**Wireless underwater inspection vehicle**

**Who and why**
- For contractors who inspect ballast tanks, fire-water tanks and flooded turbines. Today they drain the space or send a diver, and cables snag on the frames inside.
- One person carries it in and flies it by camera.

**What it must do**
- Send live pictures and take commands without a tether, at 20 m in clear water.
- Move along and turn about all three axes, and hold its place in a 0.5 m/s flow from ahead or from the side.
- Look at least 50° up and down without pitching.
- Run for 6 hours of slow inspection.
- Carry a 0.3 kg probe or small sonar, with power and data.

**Limits**
- 9 kg in air.
- Fits a case of 800 × 500 × 200 mm inside, and passes an oval manhole of 600 × 400 mm.
- 14.4 V nominal supply, to suit the probes and chargers that clients own.

**Environment**
- IP68, to 200 m depth, in fresh or sea water of 0 to 40 °C.
- Silt, rust flakes and loose line in the water; frequent slow bumps against walls.

**Service**
- A failed drive unit is changed on site without opening any dry space.
- The battery comes out with hand tools.

**Business**
- 40 a year. A premium product: reliability comes before cost, but tooling must pay back on this volume.
- We are a small builder of subsea instruments. There is no budget for injection moulds, and two people assemble each vehicle by hand.

# The design

## What 200 m and a manhole ask for

- **Pressure:** 1,025 × 9.81 × 200 = 2.0 MPa.
- **Flow:** the case and the manhole suggest a flat hull, about 700 × 452 × 154 mm. Broadside at 0.5 m/s, with a drag coefficient of 1.2, the drag is ½ × 1,000 × 0.5² × (0.70 × 0.154) × 1.2 = 16 N. From ahead it is about 10 N.
- **Energy:** I allow 30 W for slow inspection, so 6 hours need 180 Wh.
- **Weight in water:** close to nothing, so every kilogram needs a litre of displacement.

## Choices that shape the vehicle

| Question | Option | At the brief's limits | Result |
|---|---|---|---|
| Link | Radio | Fades within decimetres of water | Out |
| | Sound | Too slow for live pictures, echoes in tanks | Out |
| | Blue light | Fast enough, needs a line of sight | Chosen |
| Dry space | Flat box, 200 mm square | At 100 MPa a lid is √(0.308 × 2 × 200² / 100) = 16 mm thick and weighs 1.7 kg | Out |
| | Round tube, Ø114.3 | 2.65 mm wall; two tubes weigh 0.8 kg | Chosen |
| Drive | Motor in the propeller's hub | A 28 mm can blocks 31% of a 50 mm bore, and its shaft winds up line | Out |
| | Motor in the rim | Open bore, 15 mm thick, fits a flat hull upright or lying | Chosen |
| Thrusters | Six | Six motions, but one failure loses one | Out |
| | Eight | Four level, four vertical; one may fail | Chosen |
| Fairing | Printed | Large, and in many joined pieces | Out |
| | Vacuum formed | One form serves upper and lower shells | Chosen |

The housing lies along the middle: dome and camera ahead, hub amidships, battery aft. Frame plates 2 mm thick carry the thrusters on both sides. The port side is the starboard side turned half round, so both share their pieces. The horns stand almost 30 mm ahead of the dome and meet a flat wall first. They also hold the lamps 387 mm apart, which keeps lit silt away from the lens.

## Keeping 2 MPa out

- The tube's hoop stress is 2.0 × 57.15 / 2.65 = 43 MPa. It buckles at about 2.6 × 69,000 × (2.65/114.3)^2.5 / (164/114.3) = 10 MPa, five times the load.
- The rear cap's floor is 6 mm thick over a radius of 38: 1.24 × 2 × 38² / 6² = 99 MPa.
- Each tube end has two 3 mm O-rings in a 2.4 mm gap, a squeeze of 20%. Water pushes the joints together; three M3 screws only stop them from sliding apart.
- All outside leads meet the hub at twelve wet sockets: eight for thrusters, two for lamps, two for modems. A thruster therefore comes off without opening the housing.

## A motor that runs in dirty water

Each stator has 18 flat coils, potted between two laminate races. A 24-pole magnet ring turns on either side, with the propeller inside them. There is no shaft, ball race or moving seal.

- **Thrust bearing:** water films of 0.15 mm per side as built. Twelve grooves flush out grit, and ramps build the film.
- **Side bearing:** a collar of radius 28.8 in a bore of 29.2. Swelling of 1% takes 0.29 of the 0.4 mm play.
- **Halves:** magnets hold the rotor together with an estimated 64 N, still to be tested, against 29 N of thrust. It comes apart without tools.

| Axis | Needs | Has |
|---|---|---|
| Level thrusters, at 45° | 16 / (4 × 0.707) = 5.7 N each | 8 N each within the battery's limit; 29 N from one alone, at 16 V and for ten seconds |
| The same, torque | 0.4 × 5.7 / 29 = 0.08 N m | 0.2 N m rated, 0.4 N m peak |
| Camera tilt | 0.072 kg × 9.81 × 0.015 m = 0.01 N m | 0.1 N m rated, 0.2 N m peak |

The thrusters are driven 1:1. The camera has a geared servo on one side and a plain bush on the other. Its axis passes through the dome's centre, so the lens looks squarely through the dome at every angle.

## Power and leads

Sixteen 18650 cells in 4S4P hold 16 × 3.6 × 3.5 = 202 Wh. They give 4 × 10 = 40 A, shared as 30 A for the drives and 6 A for the rest. Four thrusters get 7.5 A each, hence about 8 N.

Thruster leads are 8 mm and lamp and modem leads 4 mm. They run inside the fairing to the hub. Inside, a tray carries the controllers and boards, and two aluminium guides lead its heat into the hub's wet wall. The battery leads are 550 and 590 mm long and lie coiled, so the pack is unplugged on the bench.

Cells, dome, sockets, camera, servo, windings, magnets and motor controllers are bought.

## Floating level

The housing displaces about 6.6 of the 10.5 litres needed; foam and solid parts give the rest. Foam lies above the seam and weights below it. I estimate 15 g of spare lift in fresh water and 26,000 g mm of righting moment. Sea water takes twelve more weights, for which the lower saddles have spare inserts.

## Pieces and how we make them

| Pieces | Material | Process | What that asks |
|---|---|---|---|
| Shells | ABS | Vacuum formed, routed | 3° draft, rounded wells |
| Frame plates, tray | Aluminium | Laser cut | Flat, no bends |
| Tubes, hub, collar, dome ring, cap | Aluminium 6061-T6 | Turned; ports milled; anodised | Round, worked from both ends |
| Ducts, saddles, bulkheads, posts, pads, cell holders | PA12 | Powder printed | Melted-in inserts for screws |
| Stator frames, propellers, rotor caps | Resin | Printed | Axis upright, to run true |
| Races, bearing rings | Phenolic laminate | Milled | Flat rings |
| Yokes | Stainless 430 | Laser cut, coated | Constant thickness |
| Lamp bodies | Stainless 316 | Milled | Three set-ups |
| Modem covers | Clear resin | Printed, cast full | No air left inside |
| Floats | Foam | Routed | Simple arches |

None of these needs an injection mould.

## Building and opening it

1. Pot the stators and fit the rotors.
2. Wire the hub and tray, slide on the tubes, then fit collar, camera, dome and battery. Test the closed housing under vacuum.
3. Set the upper rear saddle first, because the rear lift ducts overhang its floats. Add both sides with their thrusters, and plug them in.
4. Clamp the remaining saddles and bulkheads. Bond the shells to posts that are screwed to the frame, which acts as the jig.
5. Add the front trim and modems, then trim the vehicle in a tank.

To reach a thruster, take off the modems, the front trim and ten shell screws. The battery draws out with the rear cap after three screws.

## Check against the brief

Six things named below, the link's far end, guards for the dome and lenses, zinc anodes, a barrier to rust flakes, a lighter vehicle and controllers outside the housing, are not yet in the model that follows. It can't be released until the first four are made, and until each of the other two is made or the buyer has agreed to do without it.

- **Mass, 9 kg:** missed, at about 10.5 kg with cables. The metal housing and eight thrusters cost this. Reaching 9 kg means losing 1.5 kg and 1.5 litres together, with a smaller housing and lighter parts still to be worked out; will the buyer take 10.5 kg instead, or 10.8 kg with the weights for sea water?
- **Case and manhole:** met, at about 700 × 452 × 154 mm against 800 × 500 × 200 mm. In the 600 × 400 mm oval, (226/300)² + (77/200)² = 0.72, under 1.
- **200 m, IP68:** stresses are met on paper, with 99 MPa in the cap against a yield of about 240 MPa; seals and foam to be tested. The wet sockets need a stated depth rating.
- **Link at 20 m:** missed until it has a far end, a matching modem lowered into the tank on a cable. Its housing, its cable and the pilot's screen and controls are still to be worked out; then the range is to be tested. Two modems on the vehicle, one above and one below, reduce blind sides.
- **All motions:** met by the layout; even roll has 4 × 8 × 0.146 = 4.7 N m against 0.26 N m of righting moment.
- **0.5 m/s flow:** 4 × 8 × 0.707 = 23 N against 16 N, before duct losses; to be tested.
- **Tilt, 50°:** met, 60° each way.
- **6 hours:** 202 / 30 = 6.7 h on paper, with the lamps at 60%; to be tested. That leaves out cold cells and a payload, and counts 3 W for modems that take 10 W while sending, so it needs a fuller budget first. At the drives' current limit it lasts under half an hour.
- **Payload, 0.3 kg:** M3 seats and a powered data socket are there. On top it needs a third float and moved weights; trim to be tested.
- **14.4 V:** met, as 4 × 3.6 V.
- **0 to 40 °C:** to be tested. The drives are throttled once the pack passes 45 °C, so warm water costs thrust; whether the flow can then be held must be calculated from the pack's heating.
- **Silt and line:** no shaft to wind line; wear of the bearing rings to be tested. The magnets may draw rust flakes into the films; a way to keep them out has yet to be found.
- **Bumps:** to be tested. The horns meet a flat wall first, but a pipe or an edge between them can strike the dome. The lamps' lenses lie flush in the horns' ends, so they take knocks too. Both need guards, still to be designed.
- **Drive change and battery:** met for a thruster and for the battery, as above. A failed motor controller means opening the housing. If the buyer counts it as part of the drive unit, the controllers must move out, potted into the thrusters' leads, with their room, their cooling and their parts' resistance to 2 MPa still to be worked out.
- **Tooling:** no injection moulds. Unit cost, the payback of the shells' form over 40 a year and two people's assembly hours are not costed yet.

Two more points stay open. Stainless fittings sit in anodised aluminium with only a sealing compound between them, so the housing needs zinc anodes for sea water. The laminates' swelling must be measured on soaked samples.

design.py (build123d, millimetres) builds the pieces and their assembly, and ends with product, the parts list, where each made piece names the folder of its shop programs. Its other words: bodies: what moves as one, the first standing still; joins: how the copies of a body hold; joints: a tree, each at 0 in the pose drawn; holds_by: the pair that keeps a setting, or hand, or load; cables: drawn only; order: each copy with the way it comes from, and how far; show: about six seconds of the product at work; yearly: how many are made in a year; spec: the ratings, loads, sizes and flows of such a product; drives: what moves each axis; tools: tool points with their payload; balances: it walks, flies, swims or balances. Part 1 of 4:

FILE: design.py
"""Hull coordinates: x aft, y to starboard, z up from the seam. The port side is the starboard side
turned half round x, so both sides share their pieces. Round pieces of the housing have z aft and y up."""
import math
from functools import cache

from build123d import *


# ---- Hull
SEAM_Z = 77  # the vehicle stands on its lower saddle blocks
MID_X = 24  # ducts, pads, blocks and hub lie evenly fore and aft of this station
PLATE = 2  # the frame plates, whose edge is the black seam
RIM = PLATE / 2
SEAM_GAP = 0.15  # the shells sit on their posts
WALL, WALL_SPARE = 1.9, 0.05  # the least that forming leaves of a 2.5 sheet, and room under pads and blocks for more
DRAFT = 3
GAP = 0.5
# Table of offsets: control points of the starboard ribs, bow to stern, each from the crown to the seam.
# A rib's last point is its place on the seam and the height to which its side rises.
HULL_RIBS = [
    [(-225, 5, 42), (-225, 15, 40), (-225, 24, 35), (-225, 31, 29), (-225, 36, 22), (-225, 40, 15), (-225, 42, 10), (-225, 42, 5)],
    [(-224, 9, 62), (-224, 27, 60), (-224, 42, 55), (-224, 53, 46), (-224, 59, 37), (-224, 63, 28), (-224, 64, 19), (-224, 64, 10)],
    [(-216, 14, 71), (-216, 41, 70), (-217, 63, 63), (-218, 77, 55), (-219, 83, 47), (-221, 85, 38), (-222, 85, 27), (-224, 84, 14)],
    [(-209, 22, 73), (-207, 53, 69), (-207, 79, 59), (-211, 95, 52), (-218, 107, 52), (-229, 114, 52), (-237, 111, 42), (-239, 106, 22)],
    [(-194, 26, 73), (-192, 60, 69), (-194, 90, 57), (-205, 110, 54), (-228, 126, 59), (-255, 143, 62), (-275, 138, 51), (-277, 127, 29)],
    [(-176, 26, 73), (-176, 63, 69), (-180, 97, 55), (-200, 122, 57), (-244, 141, 65), (-296, 159, 53), (-328, 163, 37), (-329, 158, 25)],
    [(-158, 25, 73), (-159, 64, 69), (-165, 101, 52), (-192, 131, 60), (-255, 153, 68), (-318, 175, 43), (-364, 187, 17), (-372, 186, 11)],
    [(-141, 25, 72), (-143, 63, 69), (-149, 101, 50), (-177, 137, 59), (-245, 168, 73), (-316, 196, 45), (-368, 216, 19), (-375, 219, 11)],
    [(-123, 24, 72), (-125, 62, 67), (-131, 100, 49), (-156, 139, 55), (-212, 175, 74), (-281, 205, 55), (-329, 223, 35), (-330, 226, 23)],
    [(-103, 23, 72), (-105, 61, 65), (-110, 99, 47), (-129, 138, 46), (-172, 173, 66), (-221, 204, 59), (-256, 220, 42), (-258, 226, 29)],
    [(-78, 23, 72), (-80, 61, 63), (-84, 98, 43), (-97, 136, 35), (-127, 172, 43), (-162, 203, 49), (-190, 221, 41), (-192, 226, 27)],
    [(-48, 23, 71), (-49, 61, 62), (-52, 98, 40), (-60, 134, 29), (-80, 166, 25), (-108, 197, 24), (-133, 218, 22), (-131, 226, 13)],
    [(-13, 23, 71), (-13, 61, 61), (-14, 99, 38), (-18, 133, 27), (-28, 164, 23), (-45, 192, 19), (-58, 218, 15), (-60, 226, 8)],
    [(26, 23, 71), (26, 61, 61), (26, 99, 38), (27, 133, 27), (26, 165, 23), (24, 194, 19), (24, 218, 14), (24, 226, 7)],
    [(66, 23, 71), (66, 61, 62), (67, 99, 40), (72, 134, 26), (82, 167, 21), (93, 197, 18), (99, 218, 14), (101, 226, 7)],
    [(103, 22, 71), (103, 61, 64), (105, 99, 45), (116, 135, 28), (137, 170, 17), (160, 202, 16), (168, 218, 18), (169, 226, 10)],
    [(136, 22, 72), (136, 62, 66), (139, 100, 51), (154, 136, 35), (182, 174, 33), (210, 208, 40), (229, 217, 37), (230, 226, 25)],
    [(162, 23, 72), (163, 63, 68), (167, 100, 54), (185, 136, 45), (218, 171, 59), (256, 203, 62), (287, 224, 43), (294, 226, 29)],
    [(184, 24, 72), (185, 64, 69), (190, 99, 54), (209, 134, 52), (246, 164, 68), (296, 190, 65), (334, 217, 41), (333, 226, 24)],
    [(203, 25, 72), (205, 64, 69), (211, 98, 54), (228, 129, 54), (261, 155, 65), (308, 175, 63), (348, 180, 48), (356, 172, 24)],
    [(221, 25, 72), (223, 62, 68), (229, 94, 55), (243, 121, 53), (264, 141, 58), (296, 151, 57), (328, 148, 48), (336, 138, 25)],
    [(237, 24, 72), (239, 58, 67), (244, 87, 55), (253, 109, 50), (264, 122, 49), (277, 123, 43), (285, 120, 33), (288, 114, 18)],
    [(248, 20, 72), (249, 51, 66), (254, 76, 54), (258, 93, 47), (262, 97, 39), (264, 93, 30), (264, 89, 20), (265, 87, 10)],
    [(256, 14, 70), (257, 41, 66), (257, 61, 56), (258, 72, 45), (259, 76, 33), (260, 77, 23), (261, 77, 15), (262, 77, 7)],
    [(262, 10, 62), (262, 29, 58), (262, 43, 49), (262, 52, 38), (262, 57, 28), (262, 59, 19), (262, 60, 12), (262, 60, 6)],
    [(262, 5, 40), (262, 15, 38), (262, 24, 33), (262, 30, 27), (262, 35, 20), (262, 38, 14), (262, 40, 8), (262, 40, 4)],
]
WELL_X, WELL_Y, WELL_CORNER, WELL_BLEND, RIDGE_BLEND = (MID_X - 45, MID_X + 45), 128, 26, 12, 2
NOSE_X, NOSE_Y, NOSE_CORNER, TAIL_X = -212, 77, 7.5, 265
KEY_NOTCH_X, KEY_NOTCH_Y, KEY_NOTCH_R = TAIL_X + 3, (-51, 0, 51), 7  # the way to the rear cap's lock screws
VENT_D, VENT_ROOF = 8, 1.5  # under the pads: air out above, water out below
HORN_VENTS, HORN_VENT_D = [(-221.5, 169), (266, 170)], 3  # at the horns' crowns
NOTCH, RAIL_Y, TRIM_R = [(-79, 236), (-54, 185), (2, 185), (40, 236)], 218, 3
LAMP_AT, LAMP_TOE = (-344, 193.5), 10
POSTS = {"Bow": (-303, 205), "Waist": (-45, 158), "Flank": (100, 207), "Stern": (238, 84), "Horn": (326, 201.5)}
POST_D, POST_FOOT, POST_BORE, POST_FLANGE, POST_KEY, POST_VENT = 12, 8, 8, (20, 3), (3, 2.6, 0.9), 2.5
PAD_X, PAD_SIZE, PAD_TOP, PAD_FLAT, PAD_END = {"Front": MID_X - 173, "Rear": MID_X + 173}, (23, 110), 75.5, 36, 73
BLOCK_X, BLOCK_LENGTH, BLOCK_HOLE_Z, BLOCK_SCREW_Y = {"Front": MID_X - 63, "Rear": MID_X + 63}, 23, 69, 40
PAYLOAD_INSERT_Y = 53
BLOCK_SECTION, BLOCK_BEVEL = [(0, SEAM_Z), (36, SEAM_Z), (52, 76), (56, 66), (52, 45), (0, 45)], 1.5
VISOR_X, VISOR_Y, VISOR_TOP, VISOR_END, VISOR_WALL, VISOR_FOOT = (-230, -212), 88, 77, 58, 2, 48.5
VISOR_SCREW_R, VISOR_SCREW_ANGLES, VISOR_WEB, VISOR_BEVEL = 74, (64, 116), 5, 1

# ---- Thrusters: 82 x 95 x 15 without the lead's sleeve, with a 50 mm propeller and three 6 mm mounting holes
THRUSTER_R, THRUSTER_HALF, CAVITY_R = 41, 7.5, 39
EAR_CIRCLE, EAR_R, EAR_HOLE, EAR_ANGLES = 47, 5.5, 6, (90, 225, 315)
LEAD_D, THIN_LEAD_D = 8, 4
SLEEVE_END, SLEEVE_SIZE, SLEEVE_WALL, SLEEVE_GATE = 62, (18, 14), 1.5, 12  # the trough in which the lead is cast
STATOR_HALF, STATOR_BORE, STATOR_KEY, STATOR_LEDGE = 1.9, 29.2, 0.5, (38.3, 1.5)  # the ledge's bore and height
RACE_R, RACE_FACE, RACE_SLEEVE_R, COIL_SEAT_R = CAVITY_R - 0.1, 0.5, 30, 31
COILS, COIL_R, COIL_HALF, COIL_BAND, COIL_GAP, LINK_RING = 18, (30.2, 37.6), 1.2, 2.5, 0.4, 1  # for 24 poles
TERMINAL_AT, TERMINAL_SIZE, TERMINAL_PITCH, TAIL_D, TAIL_HOLE = 43, (14, 8), 4.4, 1.6, 1.8
WATER_FILM, BEARING, MAGNET, YOKE, MAGNET_R = 0.15, 0.7, 2, 1, (29.5, 37.5)
GLUE_LINE, YOKE_PAINT = 0.05, 0.04
JOURNAL_HEIGHT = STATOR_HALF + WATER_FILM + BEARING
MAGNET_Z = JOURNAL_HEIGHT + GLUE_LINE
YOKE_Z = MAGNET_Z + MAGNET + GLUE_LINE + YOKE_PAINT
FLANGE_Z = YOKE_Z + YOKE + YOKE_PAINT + GLUE_LINE
JOURNAL_PLAY, JOURNAL_WALL = 0.4, 1  # the play is radial and as cut dry: it leaves the laminate room to swell in water
JOURNAL_R = (STATOR_BORE - JOURNAL_PLAY - JOURNAL_WALL, STATOR_BORE - JOURNAL_PLAY)
PADS, FLUSH_GROOVE = 12, (1.5, 0.3)  # width and depth
RAMP_R, RAMP_DEPTH, RAMP_ANGLES, RAMP_CORNER = (30.4, 36.4), 0.2, (5, 22), 1.5  # from its groove, a ramp begins to rise and ends at these angles
PROP_R, PROP_SEAT, PROP_FLANGE, PROP_HALF, PROP_PEG, BOND_GAP = 25, 26.5, 34, 6.8, 32, 0.15
PROP_KEYS, KEY_WIDTH, KEY_PLAY, KEY_LEAD_IN = 3, 6, 0.2, 1
CAP_END, RIB_ROOM = 1.3, 0.8  # the free cap stands this far off the propeller's rib, so that only the collars set the water film
BLADES, BLADE_SECTIONS = 5, [(27, 25, 24, 0), (19, 17, 33, 1.5), (11, 9, 46, 1.8), (4, 3, 58, 0.6)]  # radius, chord, angle, sweep
THROAT_R, DUCT_WALL, DUCT_FLANGE, DUCT_STATIONS = 31, 1.6, 2.5, 32  # wall and flange
LIFT_X, LIFT_Y, LIFT_R = {"Front": MID_X - 155, "Rear": MID_X + 155}, 146, 53
LIFT_LEAD_ANGLE, LIFT_LUG_CIRCLE, LIFT_LUG_ANGLES, LIFT_LUG = 42, 59, (75, 255), 4
CORNER_X, CORNER_Y, CORNER_ANGLE = {"Bow": MID_X - 259, "Stern": MID_X + 259}, 160, 45
LUG, LUG_R = 6, 4.5
# Screws of the corner ducts, along the thruster's axis and across it toward the horn's tip
LUG_HOLES = {"outer": [(14, -49), (25, -46), (10.5, 60)], "inner": [(-13, -49), (-22, -51), (-14, 60)]}
# The corner mouths: their two ends on the seam, their height square to the cutter, and how much taller the first end is
MOUTH_TILT = 35
MOUTHS = {
    ("Bow", "outer"): ((-248, 226), (-146, 226), 51, -0.1),
    ("Bow", "inner"): ((-241, 108), (-334, 162), 48, 0.2),
    ("Stern", "outer"): ((188, 226), (294, 226), 51, -0.12),
    ("Stern", "inner"): ((348, 168), (282, 106), 48, 0),
}
FRAME_INNER_Y = 63
FRAME_WINDOWS = [(-26, 144, 66, 171), (78, 128, 122, 190)]
LEAD_SLOT, LEAD_SLOT_END = LEAD_D + 3, 82  # where a thruster's lead leaves the plane of the frame
CLIP_X, CLIP_Y, CLIP_Z = (MID_X - 146, MID_X + 146), 86, (9, 17)

# ---- Pressure housing, for 200 m
TUBE_R, TUBE_BORE, TUBE_SEAT, TUBE_LENGTH = 57.15, 54.5, 54.25, 164  # the wall buckles at over five times that depth
SPIGOT_R, SPIGOT, SPIGOT_BORE = 54.2, 24, 48
PILOT_R, PILOT = 54.85, 7.5  # a tube's mouth is this much wider, so that the O-rings pass its screw holes untouched
O_RING_BORE, CORD, GROOVE_R, GROOVE, GROOVES_AT = 103, 3, 51.85, 4, (9.5, 15.5)  # O-rings squeezed 20%
LOCK_AT, LOCK_ANGLES, LOCK_DEPTH = 5, (90, 210, 330), 5.2
HUB_X, HUB_R, HUB_BORE, HUB_END = (MID_X - 82, MID_X + 82), 61, 56, 4
RELIEF_X, RELIEF_BORE = (MID_X - 54, MID_X + 54), 58  # between the rows of sockets
BAND_X, BAND_R, BAND_BORE, BAND_END = (3, 67), 69, 63.5, 5
HUB_TIPS = (HUB_X[0] - SPIGOT, HUB_X[1] + SPIGOT)
# Wet sockets under the shells: each side has a front and a rear row, for a lift thruster, a corner thruster, and the lamp or the modem
SOCKET_X, SOCKET_ANGLES, SOCKET_THREADS = (MID_X - 68, MID_X + 68), (-13, 13, 34), (14, 14, 10)
SOCKET_SIZES = {14: (17, 6, 16, 19), 10: (14, 5, 12, 14)}  # flats, hexagon, the thread for the plug's sleeve, height
PLUG_SIZES = {14: (20, 10, 13, 16), 10: (15, 8, 8, 12)}  # sleeve, its grip, head, tail
PLUG_TURNS, PLUG_CROWN = ((207, 165, 180), (333, 15, 45)), 3  # where each angled plug's tail points, from aft
# Fittings on the hub's band: station, angle from starboard over the top, thread
FITTINGS = {"Vent plug": (16, 142, 10), "Main switch": (44, 157, 14), "Charge socket": (16, 167, 10), "Depth sensor": (41, 180, 10),
            "Payload socket": (18, 193, 10), "Service socket": (21, 34, 14)}
SERVICE_SLEEVE, SERVICE_SEAM = (26, 6, 28), 17  # across, from and to; where its cap begins
SPOT_FACE, SPOT_DEPTH, FINE_PITCH, FITTING_THREAD, SWITCH_HEIGHT = {10: 19, 14: 22, 16: 25}, 1.2, 1, 7, 23
COLLAR_X, COLLAR_R, COLLAR_BORE, COLLAR_LIP, COLLAR_WALL = (-262, HUB_X[0] - TUBE_LENGTH), 70, 62.5, 50, 6
COLLAR_EAR_CIRCLE, COLLAR_EAR_R, COLLAR_EAR_ANGLES, COLLAR_BLEND = 77, 9, (30, 150, 210, 330), 7.5
COLLAR_PORT_X, COLLAR_PORT_ANGLES, EAR_COUNTERBORE = -241, (49, 131), (12, 6)
SHELF_BORE, SHELF, SHELF_CIRCLE, BRACKET_ANGLES = 39, 6, 44, (90, 210, 330)
SHELF_X = COLLAR_X[1] + SPIGOT
DOME_X, DOME_R, DOME_WALL, DOME_FLANGE_R, DOME_FLANGE = -264, 55, 5, 60, 4
DOME_CORD, DOME_GROOVE_R, DOME_GROOVE = 2, (53.5, 56.2), 1.55
RING_R, RING, RING_CIRCLE, RING_SCREWS, RING_TAP_DEPTH = 71, 7, 65.5, 12, 8
CAP_X, CAP_R, CAP, CAP_FLOOR, CAP_LEDGE_R, CAP_LEDGE = HUB_X[1] + TUBE_LENGTH, 62, 10, 6, 38, 6
KNOB_ANGLE, KNOB_TAP_DEPTH, ROD_TAP_DEPTH = 140, 10, 11
SADDLE_X, SADDLE_WIDTH, SADDLE_R, SADDLE_FOOT, SADDLE_SCREW_Y, LINER = (MID_X - 175, MID_X + 175), 16, 64, (79, 13), 72, 1.5
LINER_SQUEEZE = 0.35
# Trim: all foam (PVC, 200 kg/m3) lies over the seam, and aft with the pack; all weights lie under it. With its cables it weighs 10.5 kg, floats up
# with 15 g to spare in fresh water, and rights itself with 26,000 g mm. The third stack of weights, to starboard, answers the hub's fittings.
# A payload of 0.3 kg (190 g in water) takes a third float on the upper front saddle, and the weights moved to port: 19,000 g mm remain. Under the hull,
# it takes the weights' place instead. The last grams are set in a tank; for sea water, twelve more weights go on the lower saddles' spare inserts.
FLOAT_AT, FLOAT_LENGTH, FLOAT_HOLE, FLOAT_RECESS, FLOAT_WASHER = (52, 45), 40, 5.5, (13, 7.5), 1.6
FLOAT_CORNER, WING_Y, WING_Z = 6, 118, (15, 48)
FLOAT_SECTIONS = {"Float": [(77, 2), (77, 24), (104, 24), (104, 39), (90, 46), (60, 58), (30, 65.5), (0, 67.5)],
                  "Stern float": [(76, 2), (89, WING_Z[0]), *((WING_Y, z) for z in WING_Z), (84, WING_Z[1]), (60, 59), (30, 66), (0, 67.5)]}
WING_PLAN = [(212, WING_Y), (259, WING_Y), (259, 127), (244, 134), (244, 160), (225, 191), (217, 181), (217, 132)]  # between the rear lift duct and the stern duct
WEIGHT_D, WEIGHT_LENGTH, WEIGHT_STACK = 20, 10, 3
WEIGHT_SCREW = WEIGHT_STACK * WEIGHT_LENGTH + 5
BULKHEAD, BULKHEAD_FOOT, BULKHEAD_SCREW = 9, (26, 13), (-203, 70)

# ---- Camera, electronics and battery
BOARD = 1.6
TILT = 60
CAMERA_SIZE, CAMERA_BACK, LENS_D, LENS_FRONT, CAMERA_SCREW_Z = (34, 30, 30), 12, 27, 39, 9
CRADLE_SIDE, CRADLE_BACK, ARM_Y, ARM_HALF, BRACKET_BASE = 4, 3, (20, 24.5), 11, 4
SERVO_SIZE, SERVO_OFFSET, SERVO_HOLES, SERVO_TAB, HORN, BUSH_D = (23, 22, 12), 6, 14, 2, (15, 6), 6
TRAY_X, TRAY_WIDTH, TRAY, STANDOFF = (-194, 141), 84, 2, 6
GUIDE_R, GUIDE_FLANGE, GUIDE_PILOT, GUIDE_PLAY, GUIDE_BLEND = (45, 53.5), 3, 5, 0.05, 3
GUIDE_LUG, GUIDE_LUG_Y, GUIDE_SCREW = (11, 6), (33, 52), (7, 38)
PEG_CIRCLE, PEG, PEG_OUT, PEG_HOLE = 51, (2.5, 6), 2, (2.8, 2.5)
TRAY_SLOTS = [(-78, 0, 24, 20), (MID_X - 60, 0, 10, 28), (MID_X + 60, 0, 10, 28)]
# Boards on the tray: station, length, width, side, screw
TRAY_BOARDS = {"Control board": (-146, 94, 80, 1, 3), "Power board": (MID_X, 84, 66, 1, 3), "Video computer": (-146, 85, 56, -1, 2.5)}
SPREADER_X, SPREADER, GAP_PAD, GAP_PAD_SQUEEZE = -6, 30, 1, 0.2  # the video computer's heat spreader, and the pad between it and the tray
FUSE_AT, FUSE_PEG = (-8.5, -26), 2.4  # the peg of the main fuse's holder
BOARD_EDGE, PROBE_SIZE, PROBE_LIFT = 4, (10, 6, 3), 0.5
ESC_SIZE, ESC_SOCKET, ESC_X, ESC_Y = (32, 17, 5), (14, 14, 6), (MID_X - 100, MID_X + 100), 22  # their sockets stand in the hub's mouths
# Plugs on the boards, and the height at which their leads leave. All leads from the hub's wall end on the control board, which overhangs the hub
POWER_PLUGS = {"Battery": (25, -26), "Control link": (-8, 24)}
CONTROL_PLUGS = {"Power link": (40, -14), "Thrusters": (41, 16), "Computer link": (22, 34), "Lamp 1": (1, 34), "Modem 1": (-12, 34),
                 "Charge socket": (27, -23), "Main switch": (15, -24), "Depth sensor": (3, -24), "Payload socket": (-12, -24), "Servo": (-32, -34),
                 "Leak probe 1": (33, -34), "Leak probe 2": (25, -34), "Leak probe 3": (17, -34), "Lamp 2": (7, -34), "Modem 2": (-6, -34),
                 "Thermistor": (32, 5)}
DRIVE_PLUG_X, DRIVE_PLUG_Y, PLUG_HEIGHT, DRIVE_PLUG_HEIGHT = 37, (6, 18), 7, 11
CELL_D, CELL_LENGTH, CELL_PITCH, CELL_ROWS, CELL_POCKET, STRIP, STRIP_WIDTH = 18.4, 65, 20, 4, 18.9, 0.3, 10  # IEC 18650, 4S4P
HOLDER_R, HOLDER, HOLDER_FLOOR, ROD_CIRCLE, ROD_LENGTH, ROD_DEPTH = 53.4, 8, 2.5, 43.5, 105, 7
BMS_SIZE, DESICCANT_SIZE = (44, 40, 6), (40, 30, 8)
THERMISTOR_SIZE, THERMISTOR_WAY, THERMISTOR_SOCKET = (2, 5, 12), (-CELL_PITCH, -2 * CELL_PITCH), (8, 6, 6)
SERVICE_COIL_X, SERVICE_COIL_ANGLES = (160, 147), range(-65, 460, 65)  # the pack's leads, coiled behind the tray
PACK_END = CAP_X - SPIGOT - HOLDER_FLOOR
PACK_START = PACK_END - CELL_LENGTH

# ---- Headlamps and optical modems
LENS, LAMP_SIZE, LAMP_CORNER, LAMP_WALL, LAMP_POCKET = 3, (42, 46, 12), 6, 3, 6
LAMP_TAB, LAMP_SCREWS, LAMP_LEAD_AT, LAMP_LEAD_HOLE = (30, 6, 14), [(-8, 22), (8, 22)], (-10, 14), 5
GLAND_D, GLAND_THREAD, GLAND_FLATS, GLAND_HEXAGONS, GLAND_HEIGHT = 8, 5, 11, (4, 8), 15  # M8 x 1
MODEM_AT, MODEM_TILT = (88, 172, 31), 17
PANEL_SIZE, PANEL_R, PANEL_SLOPE, PANEL_ANGLES = (72, 22), 40, 32, (90, 210, 330)
CORE_HEIGHT, CORE_CORNER, COVER_WALL, EYE_AT, EYE_R, MODEM_BOARD = 21, 52, 2, (26, 15, 34), 8.5, (27, 47)
MODEM_BASE, MODEM_SCREW_CIRCLE, MODEM_LEG_D, MODEM_SEAT_Z = (49, 67), 61, 9, 17
MODEM_LEAD_AT, MODEM_LEAD_HOLE = (MODEM_AT[0], 167), 30  # in the shell
MODEM_FLOOR, MODEM_SKIRT, MODEM_TRAY, MODEM_TRAY_DEPTH, SKIRT_VENT, SKIRT_VENT_X = 3, (46.5, 53), (42.5, 55), 1, (6, 3), 10
CORE_WALL, CORE_WINDOW, RESIN_COVER, PANEL_LIFT = 2, 56, 1.5, 0.8
STUD_D, PANEL_STUDS, BOARD_STUD_CIRCLE = 3, (66, 12), 44  # where there is no copper
FILL_HOLE, FILL_CIRCLE, MODEM_PINS = 5, 30, (-3.3, -1.1, 1.1, 3.3)
COVER_ROOM, COVER_TOP, EYE_FLARE, EYE_BARREL = BOARD + 1.9, CORE_HEIGHT + BOARD + 2.5, 3, (11, 7)
# The resin runs round every part on the boards. Its imprints are drawn for whole groups of parts, by depth and corners
IMPRINTS = {"Lamp board": (3, [(-10.5, -5.5, 10.5, -2.5), (-16, 1, 4.5, 17.5), (4.5, 1, 17, 5)]),
            "Modem panel": (1.4, [(-29.5, -8.5, -12, 9), (-6, -6, 9.5, 8.5), (12, -8.5, 29.5, 9)]),
            "Modem board": (1.9, [(-29.5, 4, -5.5, 20), (3, 3, 19, 20), (6.5, -12, 22, 1), (-10.5, -25.5, 8.5, -10.5), (-3.5, -39, 3.5, -37)])}

# ---- Fasteners, all stainless
CLEARANCE = {2: 2.4, 2.5: 2.9, 3: 3.4, 4: 4.5, 5: 5.5}
CAP_HEAD = {2: (3.8, 1.5), 2.5: (4.5, 2), 3: (5.5, 2.5), 4: (7, 3), 5: (8.5, 4)}  # ISO 4762: head, key
INSERT = {3: 4, 4: 6, 5: 7}  # length; the hole is 1 over the thread
CLINCH_HOLE, SUNK_HEAD, THIN_NUT = 4.2, 6.72, (16, 5)

UP, AFT = Vector(0, 0, 1), Vector(1, 0, 0)
ON_BASE, UNDER_BASE = (Align.CENTER, Align.CENTER, Align.MIN), (Align.CENTER, Align.CENTER, Align.MAX)
TURNED = Rotation(180, 0, 0)


# ======================================================================== Places
def polar(radius, angle):
    return radius * math.cos(math.radians(angle)), radius * math.sin(math.radians(angle))


def facing(point, direction):
    """A place whose z points that way."""
    return Plane(point, z_dir=direction).location


def above(z):
    return Pos(0, 0, z)


def below(z):
    """So far under a place, and facing down."""
    return Pos(0, 0, -z) * TURNED


def radial(station, angle, radius):
    """A place on a round piece of the housing, facing outward, with x along the housing."""
    return Plane((*polar(radius, angle), station), x_dir=(0, 0, 1), z_dir=(*polar(1, angle), 0)).location


def fore_and_aft(end):
    return 1 if end in ("Bow", "Front") else -1


def corner_plane(end):
    """A corner thruster's seat: z toward the outer mouth, y toward the horn's tip."""
    along, across = polar(1, CORNER_ANGLE)
    way = fore_and_aft(end)
    return Plane((CORNER_X[end], CORNER_Y, 0), x_dir=(0, 0, -way), z_dir=(along * way, across, 0))


def corner_point(end, along, across):
    return tuple(corner_plane(end).from_local_coords((0, across, along)))[:2]


def lift_plane(end):
    """A lift thruster's seat; its lead points to the hub."""
    return Plane((LIFT_X[end], LIFT_Y, 0), x_dir=(*polar(1, fore_and_aft(end) * (90 - LIFT_LEAD_ANGLE)), 0), z_dir=UP)


def lift_lugs(end):
    return [(LIFT_X[end] + x * fore_and_aft(end), LIFT_Y + y) for x, y in (polar(LIFT_LUG_CIRCLE, a) for a in LIFT_LUG_ANGLES)]


def mouth_plane(mouth, side=1):
    """The plane square to the cutter that trims a corner mouth, on the seam line."""
    a, b = (Vector(x, y * side, RIM) for x, y in MOUTHS[mouth][:2][::side])
    along = (b - a).normalized()
    level, rise = polar(1, MOUTH_TILT)
    return Plane((a + b) / 2, x_dir=-along, z_dir=UP.cross(along) * level + UP * rise)


def mouth_point(mouth, angle, inset=0, side=1):
    a, b, height, skew = MOUTHS[mouth]
    c, s = polar(1, angle)
    return (math.dist(a, b) / 2 - inset) * c, (height - inset) * s * (1 + side * skew * c)


def lamp_plane(side=1):
    """A headlamp's face, toed in; z points aft."""
    c, s = polar(1, LAMP_TOE)
    return Plane((LAMP_AT[0], LAMP_AT[1] * side, 0), x_dir=(-s * side, c, 0), z_dir=(c, s * side, 0))


MODEM_PLANE = Plane(MODEM_AT).rotated((-MODEM_TILT, 0, 0))
MODEM_SCREWS = [tuple(MODEM_PLANE.from_local_coords(polar(MODEM_SCREW_CIRCLE, a + 60)))[:2] for a in PANEL_ANGLES]
EARS = [polar(EAR_CIRCLE, a) for a in EAR_ANGLES]
COLLAR_EARS = [polar(COLLAR_EAR_CIRCLE, a) for a in COLLAR_EAR_ANGLES]
VISOR_SCREWS = [polar(VISOR_SCREW_R, a) for a in VISOR_SCREW_ANGLES]
RING_HOLES = [polar(RING_CIRCLE, k * 360 / RING_SCREWS) for k in range(RING_SCREWS)]
RODS = [polar(ROD_CIRCLE, a) for a in range(0, 360, 90)]
CELL_LINES = [(k - (CELL_ROWS - 1) / 2) * CELL_PITCH for k in range(CELL_ROWS)]
BALANCE_WAYS = [(CELL_PITCH, CELL_PITCH * side) for side in (1, -1)]  # between the cells, from the two rear link strips
SOCKETS = [(x, side + angle, thread) for side in (0, 180) for x in SOCKET_X for angle, thread in zip(SOCKET_ANGLES, SOCKET_THREADS)]
HUB_PORTS = [(*s, HUB_R) for s in SOCKETS] + [(*f, BAND_R) for f in FITTINGS.values()]
COLLAR_PORTS = [(COLLAR_PORT_X, a, 16, COLLAR_R) for a in COLLAR_PORT_ANGLES]


def board_holes(name):
    _, length, width, *_ = TRAY_BOARDS[name]
    return [(i * (length / 2 - BOARD_EDGE), j * (width / 2 - BOARD_EDGE)) for i in (-1, 1) for j in (-1, 1)]


def panel_plane(angle):
    """The back of a modem's LED panel."""
    c, s = polar(1, PANEL_SLOPE)
    x, y = polar(1, angle)
    foot = Plane((x * PANEL_R, y * PANEL_R, 1), x_dir=(-y, x, 0), z_dir=(x * c, y * c, s)).offset(-BOARD)
    return foot.shift_origin(foot.from_local_coords((0, PANEL_SIZE[1] / 2 + PANEL_LIFT)))


# ======================================================================== The hull's form
def fair_curve(points, steps=4):
    """Points along the cubic B-spline that these control points shape."""
    spans = len(points) - 3
    knots = [0, 0, 0, *range(spans + 1), spans, spans, spans]
    curve = []
    for t in (k / steps for k in range(spans * steps + 1)):
        span = min(int(t), spans - 1)
        near = list(points[span:span + 4])
        for level in (1, 2, 3):
            for j in range(3, level - 1, -1):
                share = (t - knots[span + j]) / (knots[span + j + 4 - level] - knots[span + j])
                near[j] = near[j - 1] + (near[j] - near[j - 1]) * share
        curve.append(near[3])
    return curve


@cache
def hull_lines():
    """The hull's lines, bow to stern, each from the port seam over the crown to the starboard seam."""
    ribs, last, slope = [], len(HULL_RIBS) - 1, math.tan(math.radians(DRAFT))
    for k, (*upper, (x, y, rise)) in enumerate(HULL_RIBS):
        before, after = HULL_RIBS[max(k - 1, 0)][-1], HULL_RIBS[min(k + 1, last)][-1]
        lean = Vector(after[1] - before[1], before[0] - after[0]).normalized() * rise * slope
        half = [*map(Vector, upper), Vector(x, y, rise) + lean, Vector(x, y, RIM)]
        if k in (0, 1, last - 1, last):  # the flat end walls lean in
            half = [Vector(x - math.copysign(p.Z * slope, x), p.Y, p.Z) for p in half]
        ribs.append(fair_curve([Vector(p.X, -p.Y, p.Z) for p in half[::-1]] + half))
    return list(zip(*map(fair_curve, zip(*ribs))))


@cache
def hull_skin(depth=0):
    """The upper skin, or the face that lies so deep under it."""
    lines, rows = hull_lines(), []
    for i, line in enumerate(lines):
        row = []
        for j, point in enumerate(line):
            along = lines[min(i + 1, len(lines) - 1)][j] - lines[max(i - 1, 0)][j]
            across = line[min(j + 1, len(line) - 1)] - line[max(j - 1, 0)]
            inward = across.cross(along).normalized() if 0 < i < len(lines) - 1 else AFT * (-1 if i else 1)
            point += inward * depth
            row.append(point if 0 < j < len(line) - 1 else Vector(point.X, point.Y, RIM))
        rows.append(row)
    return Face.make_surface_from_array_of_points(rows, tol=0.08, min_deg=3)


@cache
def hull_body(depth=0):
    """The solid between that face and the frame plates."""
    skin = hull_skin(depth)
    bow, *seams, stern = skin.edges().sort_by(lambda edge: (edge @ 0.5).X * (abs((edge @ 0.5).Y) < 1))
    sills = [Edge.make_line(edge @ 0, edge @ 1) for edge in (bow, stern)]
    return Solid(Shell([skin, Face(Wire([bow, sills[0]])), Face(Wire([stern, sills[1]])), Face(Wire(seams + sills))]))


def on_hull(start, direction=-UP, depth=0):
    """Where a line first meets the skin, and the outward normal there."""
    start = Vector(start)
    hits = [hit for hit in hull_skin(depth).find_intersection_points(Axis(start, direction)) if (hit[0] - start).dot(direction) > 0]
    return min(hits, key=lambda hit: (hit[0] - start).length)


@cache
def formed_body(depth=0):
    """The hull as it is formed: with the centre well, a ridge over the hub and a neck round the rear tube."""
    with BuildPart(mode=Mode.PRIVATE) as formed:
        add(hull_body(depth))
        with BuildSketch(Plane.XY.offset(RIM)):
            with Locations((MID_X, 0)):
                RectangleRounded(WELL_X[1] - WELL_X[0] + 2 * depth, 2 * (WELL_Y + depth), WELL_CORNER + depth)
        extrude(amount=SEAM_Z, taper=-DRAFT, mode=Mode.SUBTRACT)
        fillet([e for e in formed.edges(Select.LAST) if e.geom_type == GeomType.BSPLINE and e.bounding_box().min.Z > 10], WELL_BLEND - depth)
        for radius, start, end in ((HUB_R, WELL_X[0] - 15, WELL_X[1] + 15), (TUBE_R, TAIL_X - 20, TAIL_X + 10 - depth)):
            with BuildSketch(Plane.YZ.offset(start)):
                Circle(radius + 1 + WALL - depth)
                split(bisect_by=Plane.ZX.offset(RIM))
            extrude(amount=end - start)
        ridge = formed.faces().filter_by(GeomType.CYLINDER).sort_by(Axis.X)[0]
        fillet(ridge.edges().filter_by(GeomType.LINE, reverse=True), RIDGE_BLEND + depth)
        neck = formed.faces().filter_by(GeomType.CYLINDER).sort_by(Axis.X)[-1]
        fillet(neck.edges().filter_by(GeomType.BSPLINE), RIDGE_BLEND + depth)
    return formed.part.solid()


@cache
def block_screws(end):
    """On the shell's inner face, looking into the hull."""
    return [facing(point, -normal) for point, normal in (on_hull((BLOCK_X[end] - 3 * fore_and_aft(end), y, 100), depth=WALL) for y in (-BLOCK_SCREW_Y, BLOCK_SCREW_Y))]


def notch_sketch(side=1, outer_y=None):
    with BuildSketch(mode=Mode.PRIVATE) as notch:
        Polygon(*[(x, y * side) for x, y in NOTCH[::side]], align=None)
        if outer_y:
            split(bisect_by=Plane.XZ.offset(-outer_y))
        fillet(notch.vertices(), TRIM_R)
    return notch.sketch


# ======================================================================== Fairing
@cache
def make_upper_shell():
    with BuildPart() as shell:
        add(formed_body())
        add(formed_body(WALL), mode=Mode.SUBTRACT)
        with BuildSketch():
            with Locations(*[(x, y) for x in LIFT_X.values() for y in (-LIFT_Y, LIFT_Y)]):
                Circle(LIFT_R)
            with Locations((NOSE_X - 15, 0)):
                RectangleRounded(30, 2 * NOSE_Y, NOSE_CORNER)
            with Locations((TAIL_X + 10, 0)):
                Rectangle(20, 2 * TUBE_R + 12)
            with Locations((MID_X, 0)):
                Rectangle(WELL_X[1] - WELL_X[0] - 2 * GAP, 2 * HUB_R + 12)
            add([notch_sketch(1), notch_sketch(-1)])
            with Locations(*MODEM_SCREWS):
                Circle(MODEM_LEG_D / 2 + GAP)
            with Locations(MODEM_LEAD_AT):
                Circle(MODEM_LEAD_HOLE / 2)
            with Locations(*[(x, 0) for x in PAD_X.values()]):
                Circle(VENT_D / 2)
            with Locations(*[(x, y * side) for x, y in HORN_VENTS for side in (1, -1)]):
                Circle(HORN_VENT_D / 2)
            with Locations(*[(KEY_NOTCH_X, y) for y in KEY_NOTCH_Y]):
                Circle(KEY_NOTCH_R)
        extrude(amount=SEAM_Z, mode=Mode.SUBTRACT)
        with BuildSketch(lamp_plane(1), lamp_plane(-1)):
            Rectangle(90, 90)
        cutters = [extrude(amount=-40, mode=Mode.PRIVATE)]
        for mouth, side in ((mouth, side) for mouth in MOUTHS for side in (1, -1)):
            with BuildSketch(mouth_plane(mouth, side).offset(30)):
                with BuildLine():
                    Spline(*[mouth_point(mouth, a, side=side) for a in range(-90, 270, 15)], periodic=True)
                make_face()
            cutters.append(extrude(amount=-50, mode=Mode.PRIVATE))
        with Locations(*[place for end in BLOCK_X for place in block_screws(end)]):
            cutters.append(Cylinder(CLEARANCE[3] / 2, 4 * WALL, mode=Mode.PRIVATE))
        add(cutters, mode=Mode.SUBTRACT)
        split(bisect_by=Plane.XY.offset(RIM + SEAM_GAP))
    return shell.part


@cache
def make_lower_shell():
    with BuildPart() as shell:
        add(make_upper_shell())
        with Locations(*[(x, y * side) for x, y in POSTS.values() for side in (1, -1)]):
            Cylinder(POST_BORE / 2, SEAM_Z, align=ON_BASE, mode=Mode.SUBTRACT)  # the way to the screws
    return shell.part


@cache
def make_post(name, side):
    """Keyed and screwed to the frame, which is the jig for bonding its flange into a shell. The upper one holds an insert, the lower one the screw's head.
    A slot up its tallest side lets the air out."""
    x, y = POSTS[name]
    foot, (flange_d, flange) = Pos(x, y * side, RIM), POST_FLANGE
    top, normal = on_hull(foot.position, UP, WALL)
    with BuildPart() as post:
        with Locations(foot):
            Cylinder(POST_D / 2, SEAM_Z, align=ON_BASE)
        with Locations(facing(top, normal)):
            Cylinder(flange_d / 2, 2 * flange)
        with Locations(foot * above(POST_FOOT) * Rotation(0, 0, math.degrees(math.atan2(normal.Y, normal.X)))):
            Cylinder(POST_BORE / 2, SEAM_Z, align=ON_BASE, mode=Mode.SUBTRACT)
            Box(flange_d, POST_VENT, SEAM_Z, align=(Align.MAX, Align.CENTER, Align.MIN), mode=Mode.SUBTRACT)
        add(above(-WALL_SPARE) * hull_body(WALL), mode=Mode.INTERSECT)
        with Locations(foot):
            Cylinder(2.5, POST_FOOT, align=ON_BASE, mode=Mode.SUBTRACT)
        with Locations(foot * Pos(POST_D / 2 - 0.2, 0, 0)):
            Box(*POST_KEY, align=(Align.MAX, Align.CENTER, Align.MAX))
    return post.part


def mirrored(half):
    return half[1:-1] + [(-y, z) for y, z in half[-2:0:-1]]


@cache
def make_pad(end):
    length, width = PAD_SIZE
    with BuildPart() as pad:
        with BuildSketch(Plane.YZ.offset(PAD_X[end])):
            Polygon(*mirrored([(0, PAD_TOP), (PAD_FLAT, PAD_TOP), (width / 2, PAD_END), (width / 2, 60), (0, 60)])[::-1], align=None)
        extrude(amount=length / 2, both=True)
        chamfer(pad.edges().filter_by(Axis.Z), 1)
        add(Pos(0, 0, WALL_SPARE) * hull_body(), mode=Mode.SUBTRACT)
        with Locations((PAD_X[end] - VENT_D / 2, 0, PAD_TOP - VENT_ROOF)):
            Box(length, VENT_D, 10, align=(Align.MIN, Align.CENTER, Align.MAX), mode=Mode.SUBTRACT)
    return pad.part


@cache
def make_block(end):
    """A docking seat, with an insert for a payload's screw in each end."""
    with BuildPart() as block:
        with BuildSketch(Plane.YZ.offset(BLOCK_X[end])):
            Polygon(*mirrored(BLOCK_SECTION)[::-1], align=None)
        extrude(amount=BLOCK_LENGTH / 2, both=True)
        chamfer([edge for edge in block.edges().filter_by(Axis.X, reverse=True) if abs(edge.center().Y) > BLOCK_SECTION[2][0]], BLOCK_BEVEL)
        add(Pos(0, 0, WALL_SPARE) * formed_body(), mode=Mode.SUBTRACT)
        with Locations(*[facing((BLOCK_X[end], 46 * side, BLOCK_HOLE_Z), (0, side, 0)) for side in (1, -1)]):
            Cylinder(2, 12, align=ON_BASE, mode=Mode.SUBTRACT)
        with Locations(*block_screws(end)):
            Cylinder(2, WALL + INSERT[3] + 2, align=UNDER_BASE, mode=Mode.SUBTRACT)
    return block.part


def make_visor():
    """The arched trim over the front edge of the upper shell."""
    with BuildPart() as visor:
        with BuildSketch(Plane.YZ.offset(VISOR_X[0])):
            with BuildLine():
                top = ThreePointArc((-VISOR_Y, VISOR_END), (0, VISOR_TOP), (VISOR_Y, VISOR_END))
                under = ThreePointArc((-VISOR_Y, VISOR_END - VISOR_WALL), (0, VISOR_TOP - VISOR_WALL), (VISOR_Y, VISOR_END - VISOR_WALL))
                Line(top @ 0, under @ 0)
                Line(top @ 1, under @ 1)
            make_face()
        extrude(amount=VISOR_X[1] - VISOR_X[0], dir=AFT)
        chamfer(visor.edges().group_by(Axis.X)[-1].sort_by(SortBy.LENGTH).sort_by(Axis.Z)[-1], VISOR_BEVEL)
        with BuildSketch(Plane.YZ.offset(COLLAR_X[1] - VISOR_WEB)):
            with BuildLine():
                top = ThreePointArc((-VISOR_Y, VISOR_END), (0, VISOR_TOP), (VISOR_Y, VISOR_END))
                Polyline(top @ 0, (-VISOR_Y, VISOR_FOOT), (VISOR_Y, VISOR_FOOT), top @ 1)
            make_face()
            Circle(COLLAR_R + GAP, mode=Mode.SUBTRACT)
            with Locations(*COLLAR_EARS):
                Circle(COLLAR_EAR_R + 5, mode=Mode.SUBTRACT)
            with Locations(*VISOR_SCREWS):
                Circle(CLEARANCE[3] / 2, mode=Mode.SUBTRACT)
        extrude(amount=VISOR_WEB, dir=AFT)
    return visor.part


# ======================================================================== Frame plates
def duct_gap(end):
    """The room that a corner thruster, its ducts and its lead take in the plane of the frame."""
    ends = []
    for kind in ("outer", "inner"):
        plane = mouth_plane((end, kind))
        out = Vector(plane.z_dir.X, plane.z_dir.Y).normalized()
        root, tip = sorted((Vector(p) for p in MOUTHS[end, kind][:2]), key=lambda p: p.dot(corner_plane(end).y_dir))
        waist = [root + (tip - root).normalized() * 14 - out * 22] * (kind == "outer")
        ends.append([tuple(p)[:2] for p in (*waist, root - out * 7, root + out * 12, tip + out * 12, tip - out * 7)])
    tip_side = [(16, 53.5), (-8, 53.5), (-11, 43)]
    root_side = [(-12, -38), (-11, -42.5), (11, -42.5), (16, -40), (60, -25.5)]
    return [*ends[0], *(corner_point(end, *p) for p in tip_side), *ends[1][::-1], *(corner_point(end, *p) for p in root_side)]


def lead_slot(sleeve_width):
    """The room for a thruster's sleeve and for the start of its lead, which points to -y."""
    with BuildSketch(mode=Mode.PRIVATE) as slot:
        with Locations((0, -THRUSTER_R + 8)):
            RectangleRounded(sleeve_width + 2 * GAP, SLEEVE_END - THRUSTER_R + 10, 2, align=(Align.CENTER, Align.MAX))
        SlotCenterPoint((0, -SLEEVE_END), (0, LEAD_SLOT / 2 - LEAD_SLOT_END), LEAD_SLOT)
    return slot.sketch


def frame_holes():
    """Place and diameter of every hole in the starboard plates."""
    holes = [(p, CLEARANCE[4]) for p in (*POSTS.values(), BULKHEAD_SCREW, *((x, SADDLE_SCREW_Y) for x in SADDLE_X))]
    holes += [(corner_point(end, *p), CLEARANCE[3]) for end in CORNER_X for lugs in LUG_HOLES.values() for p in lugs]
    holes += [(tuple(lamp_plane().from_local_coords((x, 0, z)))[:2], CLEARANCE[3]) for x, z in LAMP_SCREWS]
    holes += [(tuple(lift_plane(end).from_local_coords(p))[:2], CLEARANCE[5]) for end in LIFT_X for p in EARS]
    return holes + [(p, CLINCH_HOLE) for p in (*MODEM_SCREWS, *(p for end in LIFT_X for p in lift_lugs(end)))]

@cache
def frame_faces():
    """The starboard half of the hull's footprint; the corner ducts part it into three plates."""
    with BuildSketch(mode=Mode.PRIVATE) as frame:
        add(hull_body().faces().filter_by(Plane.XY)[0].moved(Pos(0, 0, -RIM)))
        split(bisect_by=Plane.ZX.offset(FRAME_INNER_Y))
        for end in CORNER_X:
            Polygon(*duct_gap(end)[::fore_and_aft(end)], align=None, mode=Mode.SUBTRACT)
            with Locations(Location((CORNER_X[end], CORNER_Y), fore_and_aft(end) * (90 - CORNER_ANGLE))):
                add(lead_slot(SLEEVE_SIZE[1]), mode=Mode.SUBTRACT)
        with Locations((MID_X, 0)):
            RectangleRounded(WELL_X[1] - WELL_X[0], 2 * WELL_Y, WELL_CORNER, mode=Mode.SUBTRACT)
        with Locations((COLLAR_X[1] + GAP, 0)):
            Rectangle(20, 2 * (COLLAR_R + 2), align=(Align.MAX, Align.CENTER), mode=Mode.SUBTRACT)
        add(notch_sketch(1, RAIL_Y), mode=Mode.SUBTRACT)  # leaves the side rail
        with Locations(Location(LAMP_AT, LAMP_TOE)):
            Rectangle(2 * (LENS + GAP), 90, mode=Mode.SUBTRACT)
            Rectangle(60, 90, align=(Align.MAX, Align.CENTER), mode=Mode.SUBTRACT)
            Rectangle(2 * (LENS + LAMP_SIZE[2] + GAP), LAMP_SIZE[0] + 2 * GAP, mode=Mode.SUBTRACT)
        for end in LIFT_X:
            with Locations(lift_plane(end).location):
                Circle(THRUSTER_R + GAP, mode=Mode.SUBTRACT)
                add(lead_slot(SLEEVE_SIZE[0]), mode=Mode.SUBTRACT)
        for x0, y0, x1, y1 in FRAME_WINDOWS:
            with Locations(((x0 + x1) / 2, (y0 + y1) / 2)):
                RectangleRounded(x1 - x0, y1 - y0, 8, mode=Mode.SUBTRACT)
        for place, d in frame_holes():
            with Locations(place):
                Circle(d / 2, mode=Mode.SUBTRACT)
        with Locations(*POSTS.values()):
            Rectangle(POST_D / 2, POST_KEY[1] + 0.4, align=(Align.MIN, Align.CENTER), mode=Mode.SUBTRACT)
    return dict(zip(("Bow", "Side", "Stern"), frame.faces().sort_by(Axis.X)))


def make_frame(name):
    with BuildPart() as plate:
        extrude(frame_faces()[name], RIM, both=True)
    return plate.part


# ======================================================================== Ducts
def duct_skin(profiles, edge_ways):
    """A thin bell through these profiles, each from the lip on the hull to the throat."""
    wet, count = [fair_curve(profile, 5) for profile in profiles], len(profiles)
    centre = sum((line[-1] for line in wet), Vector()) / count
    dry = []
    for i, line in enumerate(wet):
        normals = [(line[min(j + 1, len(line) - 1)] - line[max(j - 1, 0)]).cross(wet[(i + 1) % count][j] - wet[i - 1][j]).normalized() for j in range(len(line))]
        outward = (line[-1] - centre).normalized()
        depth = math.copysign(DUCT_WALL, normals[-1].dot(outward))
        lip = line[0] + edge_ways[i] * DUCT_WALL / max(abs(normals[0].dot(edge_ways[i])), 0.7)
        dry.append([lip, *(p + n * depth for p, n in zip(line[1:-1], normals[1:-1])), line[-1] + outward * DUCT_WALL])
    wet, dry = (Face.make_surface_from_array_of_points(side + side[:1], tol=0.05, min_deg=3) for side in (wet, dry))
    (wet_throat, wet_lip), (dry_throat, dry_lip) = (side.edges().filter_by(lambda edge: (edge @ 0 - edge @ 1).length < 0.01).sort_by(SortBy.LENGTH) for side in (wet, dry))
    return Solid(Shell([wet, dry, Face.make_surface_from_curves(wet_lip, dry_lip), Face(Wire([dry_throat]), [Wire([wet_throat])])]))


def bell_profile(rim, band, brow, throat, axis):
    return [rim, band, brow, brow + (throat - brow) * 0.35, throat + axis * 0.3 * (brow - throat).dot(axis), throat]


def duct_flange(seat, carrier):
    """The flange with its pilot ring; on the half that carries the thruster, the three bosses too."""
    with BuildPart(mode=Mode.PRIVATE) as flange:
        with BuildSketch(seat.offset(THRUSTER_HALF)):
            Circle(THRUSTER_R)
            Circle(THROAT_R + DUCT_WALL / 2, mode=Mode.SUBTRACT)
        extrude(amount=DUCT_FLANGE)
        with BuildSketch(seat.offset(THRUSTER_HALF)):
            Circle(CAVITY_R - 0.2)
            Circle(CAVITY_R - 2, mode=Mode.SUBTRACT)
        extrude(amount=-1)
        chamfer(flange.edges().sort_by(Axis(seat.origin, seat.z_dir))[:2], 0.3)
        if carrier:
            with BuildSketch(seat.offset(THRUSTER_HALF)):
                for angle in EAR_ANGLES:
                    with Locations(polar(EAR_CIRCLE - 2.5, angle)):
                        SlotCenterToCenter(5, 2 * EAR_R, rotation=angle)
                Circle(CAVITY_R + 1, mode=Mode.SUBTRACT)
                with Locations(*EARS):
                    Circle(3, mode=Mode.SUBTRACT)
            extrude(amount=INSERT[5])
    return flange.part


@cache
def lift_bell(end):
    centre, profiles = Vector(LIFT_X[end], LIFT_Y), []
    for angle in (k * 360 / DUCT_STATIONS for k in range(DUCT_STATIONS)):
        out = Vector(polar(1, angle))
        lip = [on_hull(centre + out * (LIFT_R - inset) + UP * 100)[0] for inset in (GAP, 7, 17)]
        profiles.append(bell_profile(*lip, centre + out * THROAT_R + UP * THRUSTER_HALF, UP))
    return duct_skin(profiles, [-UP] * DUCT_STATIONS)


def make_lift_carrier(end):
    """The half of a lift duct that the thruster's bolts go into."""
    with BuildPart() as duct:
        add(lift_bell(end))
        add(duct_flange(lift_plane(end), True))
    return duct.part


def make_lift_cover(end):
    """The other half, screwed to the frame by two lugs."""
    with BuildPart() as duct:
        add(lift_bell(end))
        add(duct_flange(lift_plane(end), False))
        centre = Vector(LIFT_X[end], LIFT_Y)
        for lug in map(Vector, lift_lugs(end)):
            out = (lug - centre).normalized()
            with BuildSketch(Plane(centre, x_dir=out, z_dir=out.cross(UP))):
                root, tip, top = THRUSTER_R + GAP, LIFT_LUG_CIRCLE + LUG_R, THRUSTER_HALF + DUCT_FLANGE
                Polygon((root, RIM), (tip, RIM), (tip, RIM + LIFT_LUG), (root + 11, RIM + LIFT_LUG), (root + 4, top), (root - 4, top),
                        (root - 4, THRUSTER_HALF), (root, THRUSTER_HALF), align=None)
            extrude(amount=LUG_R, both=True)
        with Locations(*lift_lugs(end)):
            Cylinder(CLEARANCE[3] / 2, THRUSTER_HALF, align=ON_BASE, mode=Mode.SUBTRACT)
        mirror(about=Plane.XY, mode=Mode.REPLACE)
    return duct.part


def make_corner_duct(end, kind):
    """The outer half carries the thruster; each half has two lugs on the frame plates."""
    mouth, seat, way = (end, kind), corner_plane(end), 1 if kind == "outer" else -1
    plane, axis = mouth_plane(mouth), seat.z_dir * way
    across = seat.y_dir * math.copysign(1, seat.y_dir.dot(plane.x_dir))
    profiles, edge_ways = [], []
    for angle in ((k + 0.5) * 360 / DUCT_STATIONS for k in range(DUCT_STATIONS // 2)):
        lip = [on_hull(plane.from_local_coords((*mouth_point(mouth, angle, inset), 40)), -plane.z_dir)[0] for inset in (GAP, 8, 16)]
        c, s = polar(THROAT_R, angle)
        profiles.append(bell_profile(*lip, seat.origin + axis * THRUSTER_HALF + across * c + UP * s, axis))
        edge_ways.append(-Vector(plane.z_dir.X, plane.z_dir.Y, plane.z_dir.Z * min(2 * s / THROAT_R, 1)).normalized())
    below = lambda p: Vector(p.X, p.Y, -p.Z)
    profiles += [[below(p) for p in profile] for profile in profiles[::-1]]
    edge_ways += [below(p) for p in edge_ways[::-1]]
    holes = [corner_point(end, *p) for p in LUG_HOLES[kind]]
    face, back = THRUSTER_HALF * way, (THRUSTER_HALF + DUCT_FLANGE) * way
    root = [(face, -37), (face, -55), (27 * way, -56 if way < 0 else -54), (27 * way if way < 0 else 30, -43), (back, -37)]
    tip = [(face, 53), (5.5, 53), (5.5, 64.5), (15.5, 64.5), (15.5, 42)] if way > 0 else [(face, 64.5), (-19, 64.5), (-19, 50)]
    with BuildPart() as duct:
        add(duct_skin(profiles, edge_ways))
        add(duct_flange(Plane(seat.origin, x_dir=seat.x_dir * way, z_dir=axis), kind == "outer"))
        for outline in (root, [(face, 37), *tip, (back, 37)]):
            with BuildSketch(Plane.XY.offset(RIM)):
                Polygon(*[corner_point(end, *p) for p in outline], align=None)
            extrude(amount=LUG, dir=UP)
        with Locations(*holes):
            Cylinder(2, RIM + LUG, align=ON_BASE, mode=Mode.SUBTRACT)
        if kind == "outer":  # the tip's lug grows from the flange and from this boss
            with Locations(seat.location * Pos(*EARS[0], THRUSTER_HALF)):
                Cylinder(3, INSERT[5] + 2, align=ON_BASE, mode=Mode.SUBTRACT)
    return duct.part


# ======================================================================== Thrusters
def ring(inner, outer, z0, z1):
    """A plain ring about z, for use inside a BuildPart."""
    with BuildSketch(Plane.XY.offset(z0), mode=Mode.PRIVATE) as section:
        Circle(outer)
        Circle(inner, mode=Mode.SUBTRACT)
    return Solid.extrude(section.sketch.face(), UP * (z1 - z0))


TROUGH_FLOOR = SLEEVE_WALL - SLEEVE_SIZE[1] / 2
TERMINALS = Plane((0, -TERMINAL_AT, TROUGH_FLOOR + TERMINAL_SIZE[1] / 2), x_dir=(1, 0, 0), z_dir=(0, -1, 0)).location
PHASES_X, TAIL_ROW = (-TERMINAL_PITCH, 0, TERMINAL_PITCH), -TERMINALS.position.Z


def potting_room(top):
    """What the races and the potting fill: a disc, a groove that keys it, and up to this height a gate in the wall and the lead's trough."""
    inward = (Align.CENTER, Align.MIN, Align.MIN)
    with BuildPart(mode=Mode.PRIVATE) as room:
        with Locations((0, SLEEVE_WALL - SLEEVE_END, TROUGH_FLOOR)):
            Box(SLEEVE_SIZE[0] - 2 * SLEEVE_WALL, SLEEVE_END - SLEEVE_WALL - THRUSTER_R - GAP, top - TROUGH_FLOOR, align=inward)
        with Locations((0, -TERMINAL_AT, -STATOR_HALF)):
            Box(SLEEVE_GATE, TERMINAL_AT - STATOR_BORE, top + STATOR_HALF, align=inward)
        with Locations((0, -SLEEVE_END, -LEAD_D / 2 - GAP)):
            Box(LEAD_D + 2 * GAP, SLEEVE_WALL, top + LEAD_D / 2 + GAP, align=inward)
        Cylinder(CAVITY_R, 2 * THRUSTER_HALF, mode=Mode.SUBTRACT)
        add(ring(STATOR_BORE, CAVITY_R, -STATOR_HALF, STATOR_HALF))
        add(ring(CAVITY_R - 1, CAVITY_R + STATOR_KEY, -STATOR_KEY, STATOR_KEY))
    return room.part


def make_stator_frame():
    """A ring with three ears, a ledge for the lower race, and a sleeve for the lead that is open on one side, to be filled with the potting."""
    with BuildPart() as frame:
        add(ring(CAVITY_R, THRUSTER_R, -THRUSTER_HALF, THRUSTER_HALF))
        chamfer(frame.edges().filter_by(GeomType.CIRCLE).sort_by(SortBy.RADIUS)[:2], 0.5)
        add(ring(STATOR_LEDGE[0], CAVITY_R, -STATOR_HALF - STATOR_LEDGE[1], -STATOR_HALF))
        with BuildSketch(Plane.XY.offset(RIM)):
            for angle in EAR_ANGLES:
                with Locations(polar(EAR_CIRCLE - 4, angle)):
                    SlotCenterToCenter(8, 2 * EAR_R, rotation=angle)
            Circle(THRUSTER_R - 1, mode=Mode.SUBTRACT)
            with Locations(*EARS):
                Circle(EAR_HOLE / 2, mode=Mode.SUBTRACT)
        extrude(amount=THRUSTER_HALF - RIM)
        with Locations((0, -SLEEVE_END, 0)):
            Box(SLEEVE_SIZE[0], SLEEVE_END - CAVITY_R - 1, SLEEVE_SIZE[1], align=(Align.CENTER, Align.MIN, Align.CENTER))
        add(potting_room(THRUSTER_HALF), mode=Mode.SUBTRACT)
    return frame.part


def make_stator_board():
    """Stands across the sleeve, outside the magnets' field. The lead's cores end on it, so water that gets into a jacket goes no further."""
    with BuildPart() as board:
        with BuildSketch():
            Rectangle(*TERMINAL_SIZE)
            with Locations(*[(x, y) for x in PHASES_X for y in (TAIL_ROW, -TAIL_ROW)]):
                Circle(TAIL_HOLE / 2, mode=Mode.SUBTRACT)
        extrude(amount=BOARD)
    return board.part


@cache
def make_stator_winding():
    """Flat, ironless coils of litz wire, 11 turns each. Their links run round the rim, six coils in series to a phase, and end in three tails."""
    inner, outer = COIL_R
    with BuildSketch(mode=Mode.PRIVATE) as coil:
        Polygon((0, 0), polar(2 * outer, -180 / COILS), polar(2 * outer, 180 / COILS), align=None)
        offset(amount=-COIL_GAP / 2, kind=Kind.INTERSECTION)
        Circle(outer, mode=Mode.INTERSECT)
        Circle(inner, mode=Mode.SUBTRACT)
        add(offset(coil.sketch, -COIL_BAND, kind=Kind.INTERSECTION, mode=Mode.PRIVATE), mode=Mode.SUBTRACT)
    with BuildPart() as winding:
        with BuildSketch():
            Circle(outer + LINK_RING)
            Circle(outer, mode=Mode.SUBTRACT)
            with PolarLocations(0, COILS):
                add(coil.sketch)
        extrude(amount=COIL_HALF, both=True)
        with Locations(*[facing((x, -TERMINAL_AT - BOARD, 0), (0, 1, 0)) for x in PHASES_X]):
            Cylinder(TAIL_D / 2, TERMINAL_AT + BOARD - outer - GAP, align=ON_BASE)
    return winding.part


@cache
def make_stator_race():
    """Two of them, sleeve to sleeve, box the winding in and hold it by their seats, clear of their faces. The rotor runs on their faces and in their bore."""
    floor, seat = STATOR_HALF - RACE_FACE, COIL_HALF
    with BuildPart() as race:
        with BuildSketch(Plane.XZ):
            Polygon((STATOR_BORE, 0), (RACE_SLEEVE_R, 0), (RACE_SLEEVE_R, seat), (COIL_SEAT_R, seat), (COIL_SEAT_R, floor), (RACE_R, floor),
                    (RACE_R, STATOR_HALF), (STATOR_BORE, STATOR_HALF), align=None)
        revolve(axis=Axis.Z)
    return race.part


def make_stator_potting():
    """Poured through the trough under vacuum, and cured cold. The frame and the races are its mould; two PTFE plugs, with a pilot through the bore,
    press the races flat and dam the gate. It grips 17 mm of the lead's jacket."""
    with BuildPart() as potting:
        add(potting_room(SLEEVE_SIZE[1] / 2))
        add([make_stator_winding(), make_stator_race(), TURNED * make_stator_race()], mode=Mode.SUBTRACT)
        with Locations(TERMINALS):
            Box(*TERMINAL_SIZE, BOARD, align=ON_BASE, mode=Mode.SUBTRACT)
        with Locations(facing((0, -TERMINAL_AT - BOARD, 0), (0, -1, 0))):
            Cylinder(LEAD_D / 2, SLEEVE_END, align=ON_BASE, mode=Mode.SUBTRACT)
    return potting.part
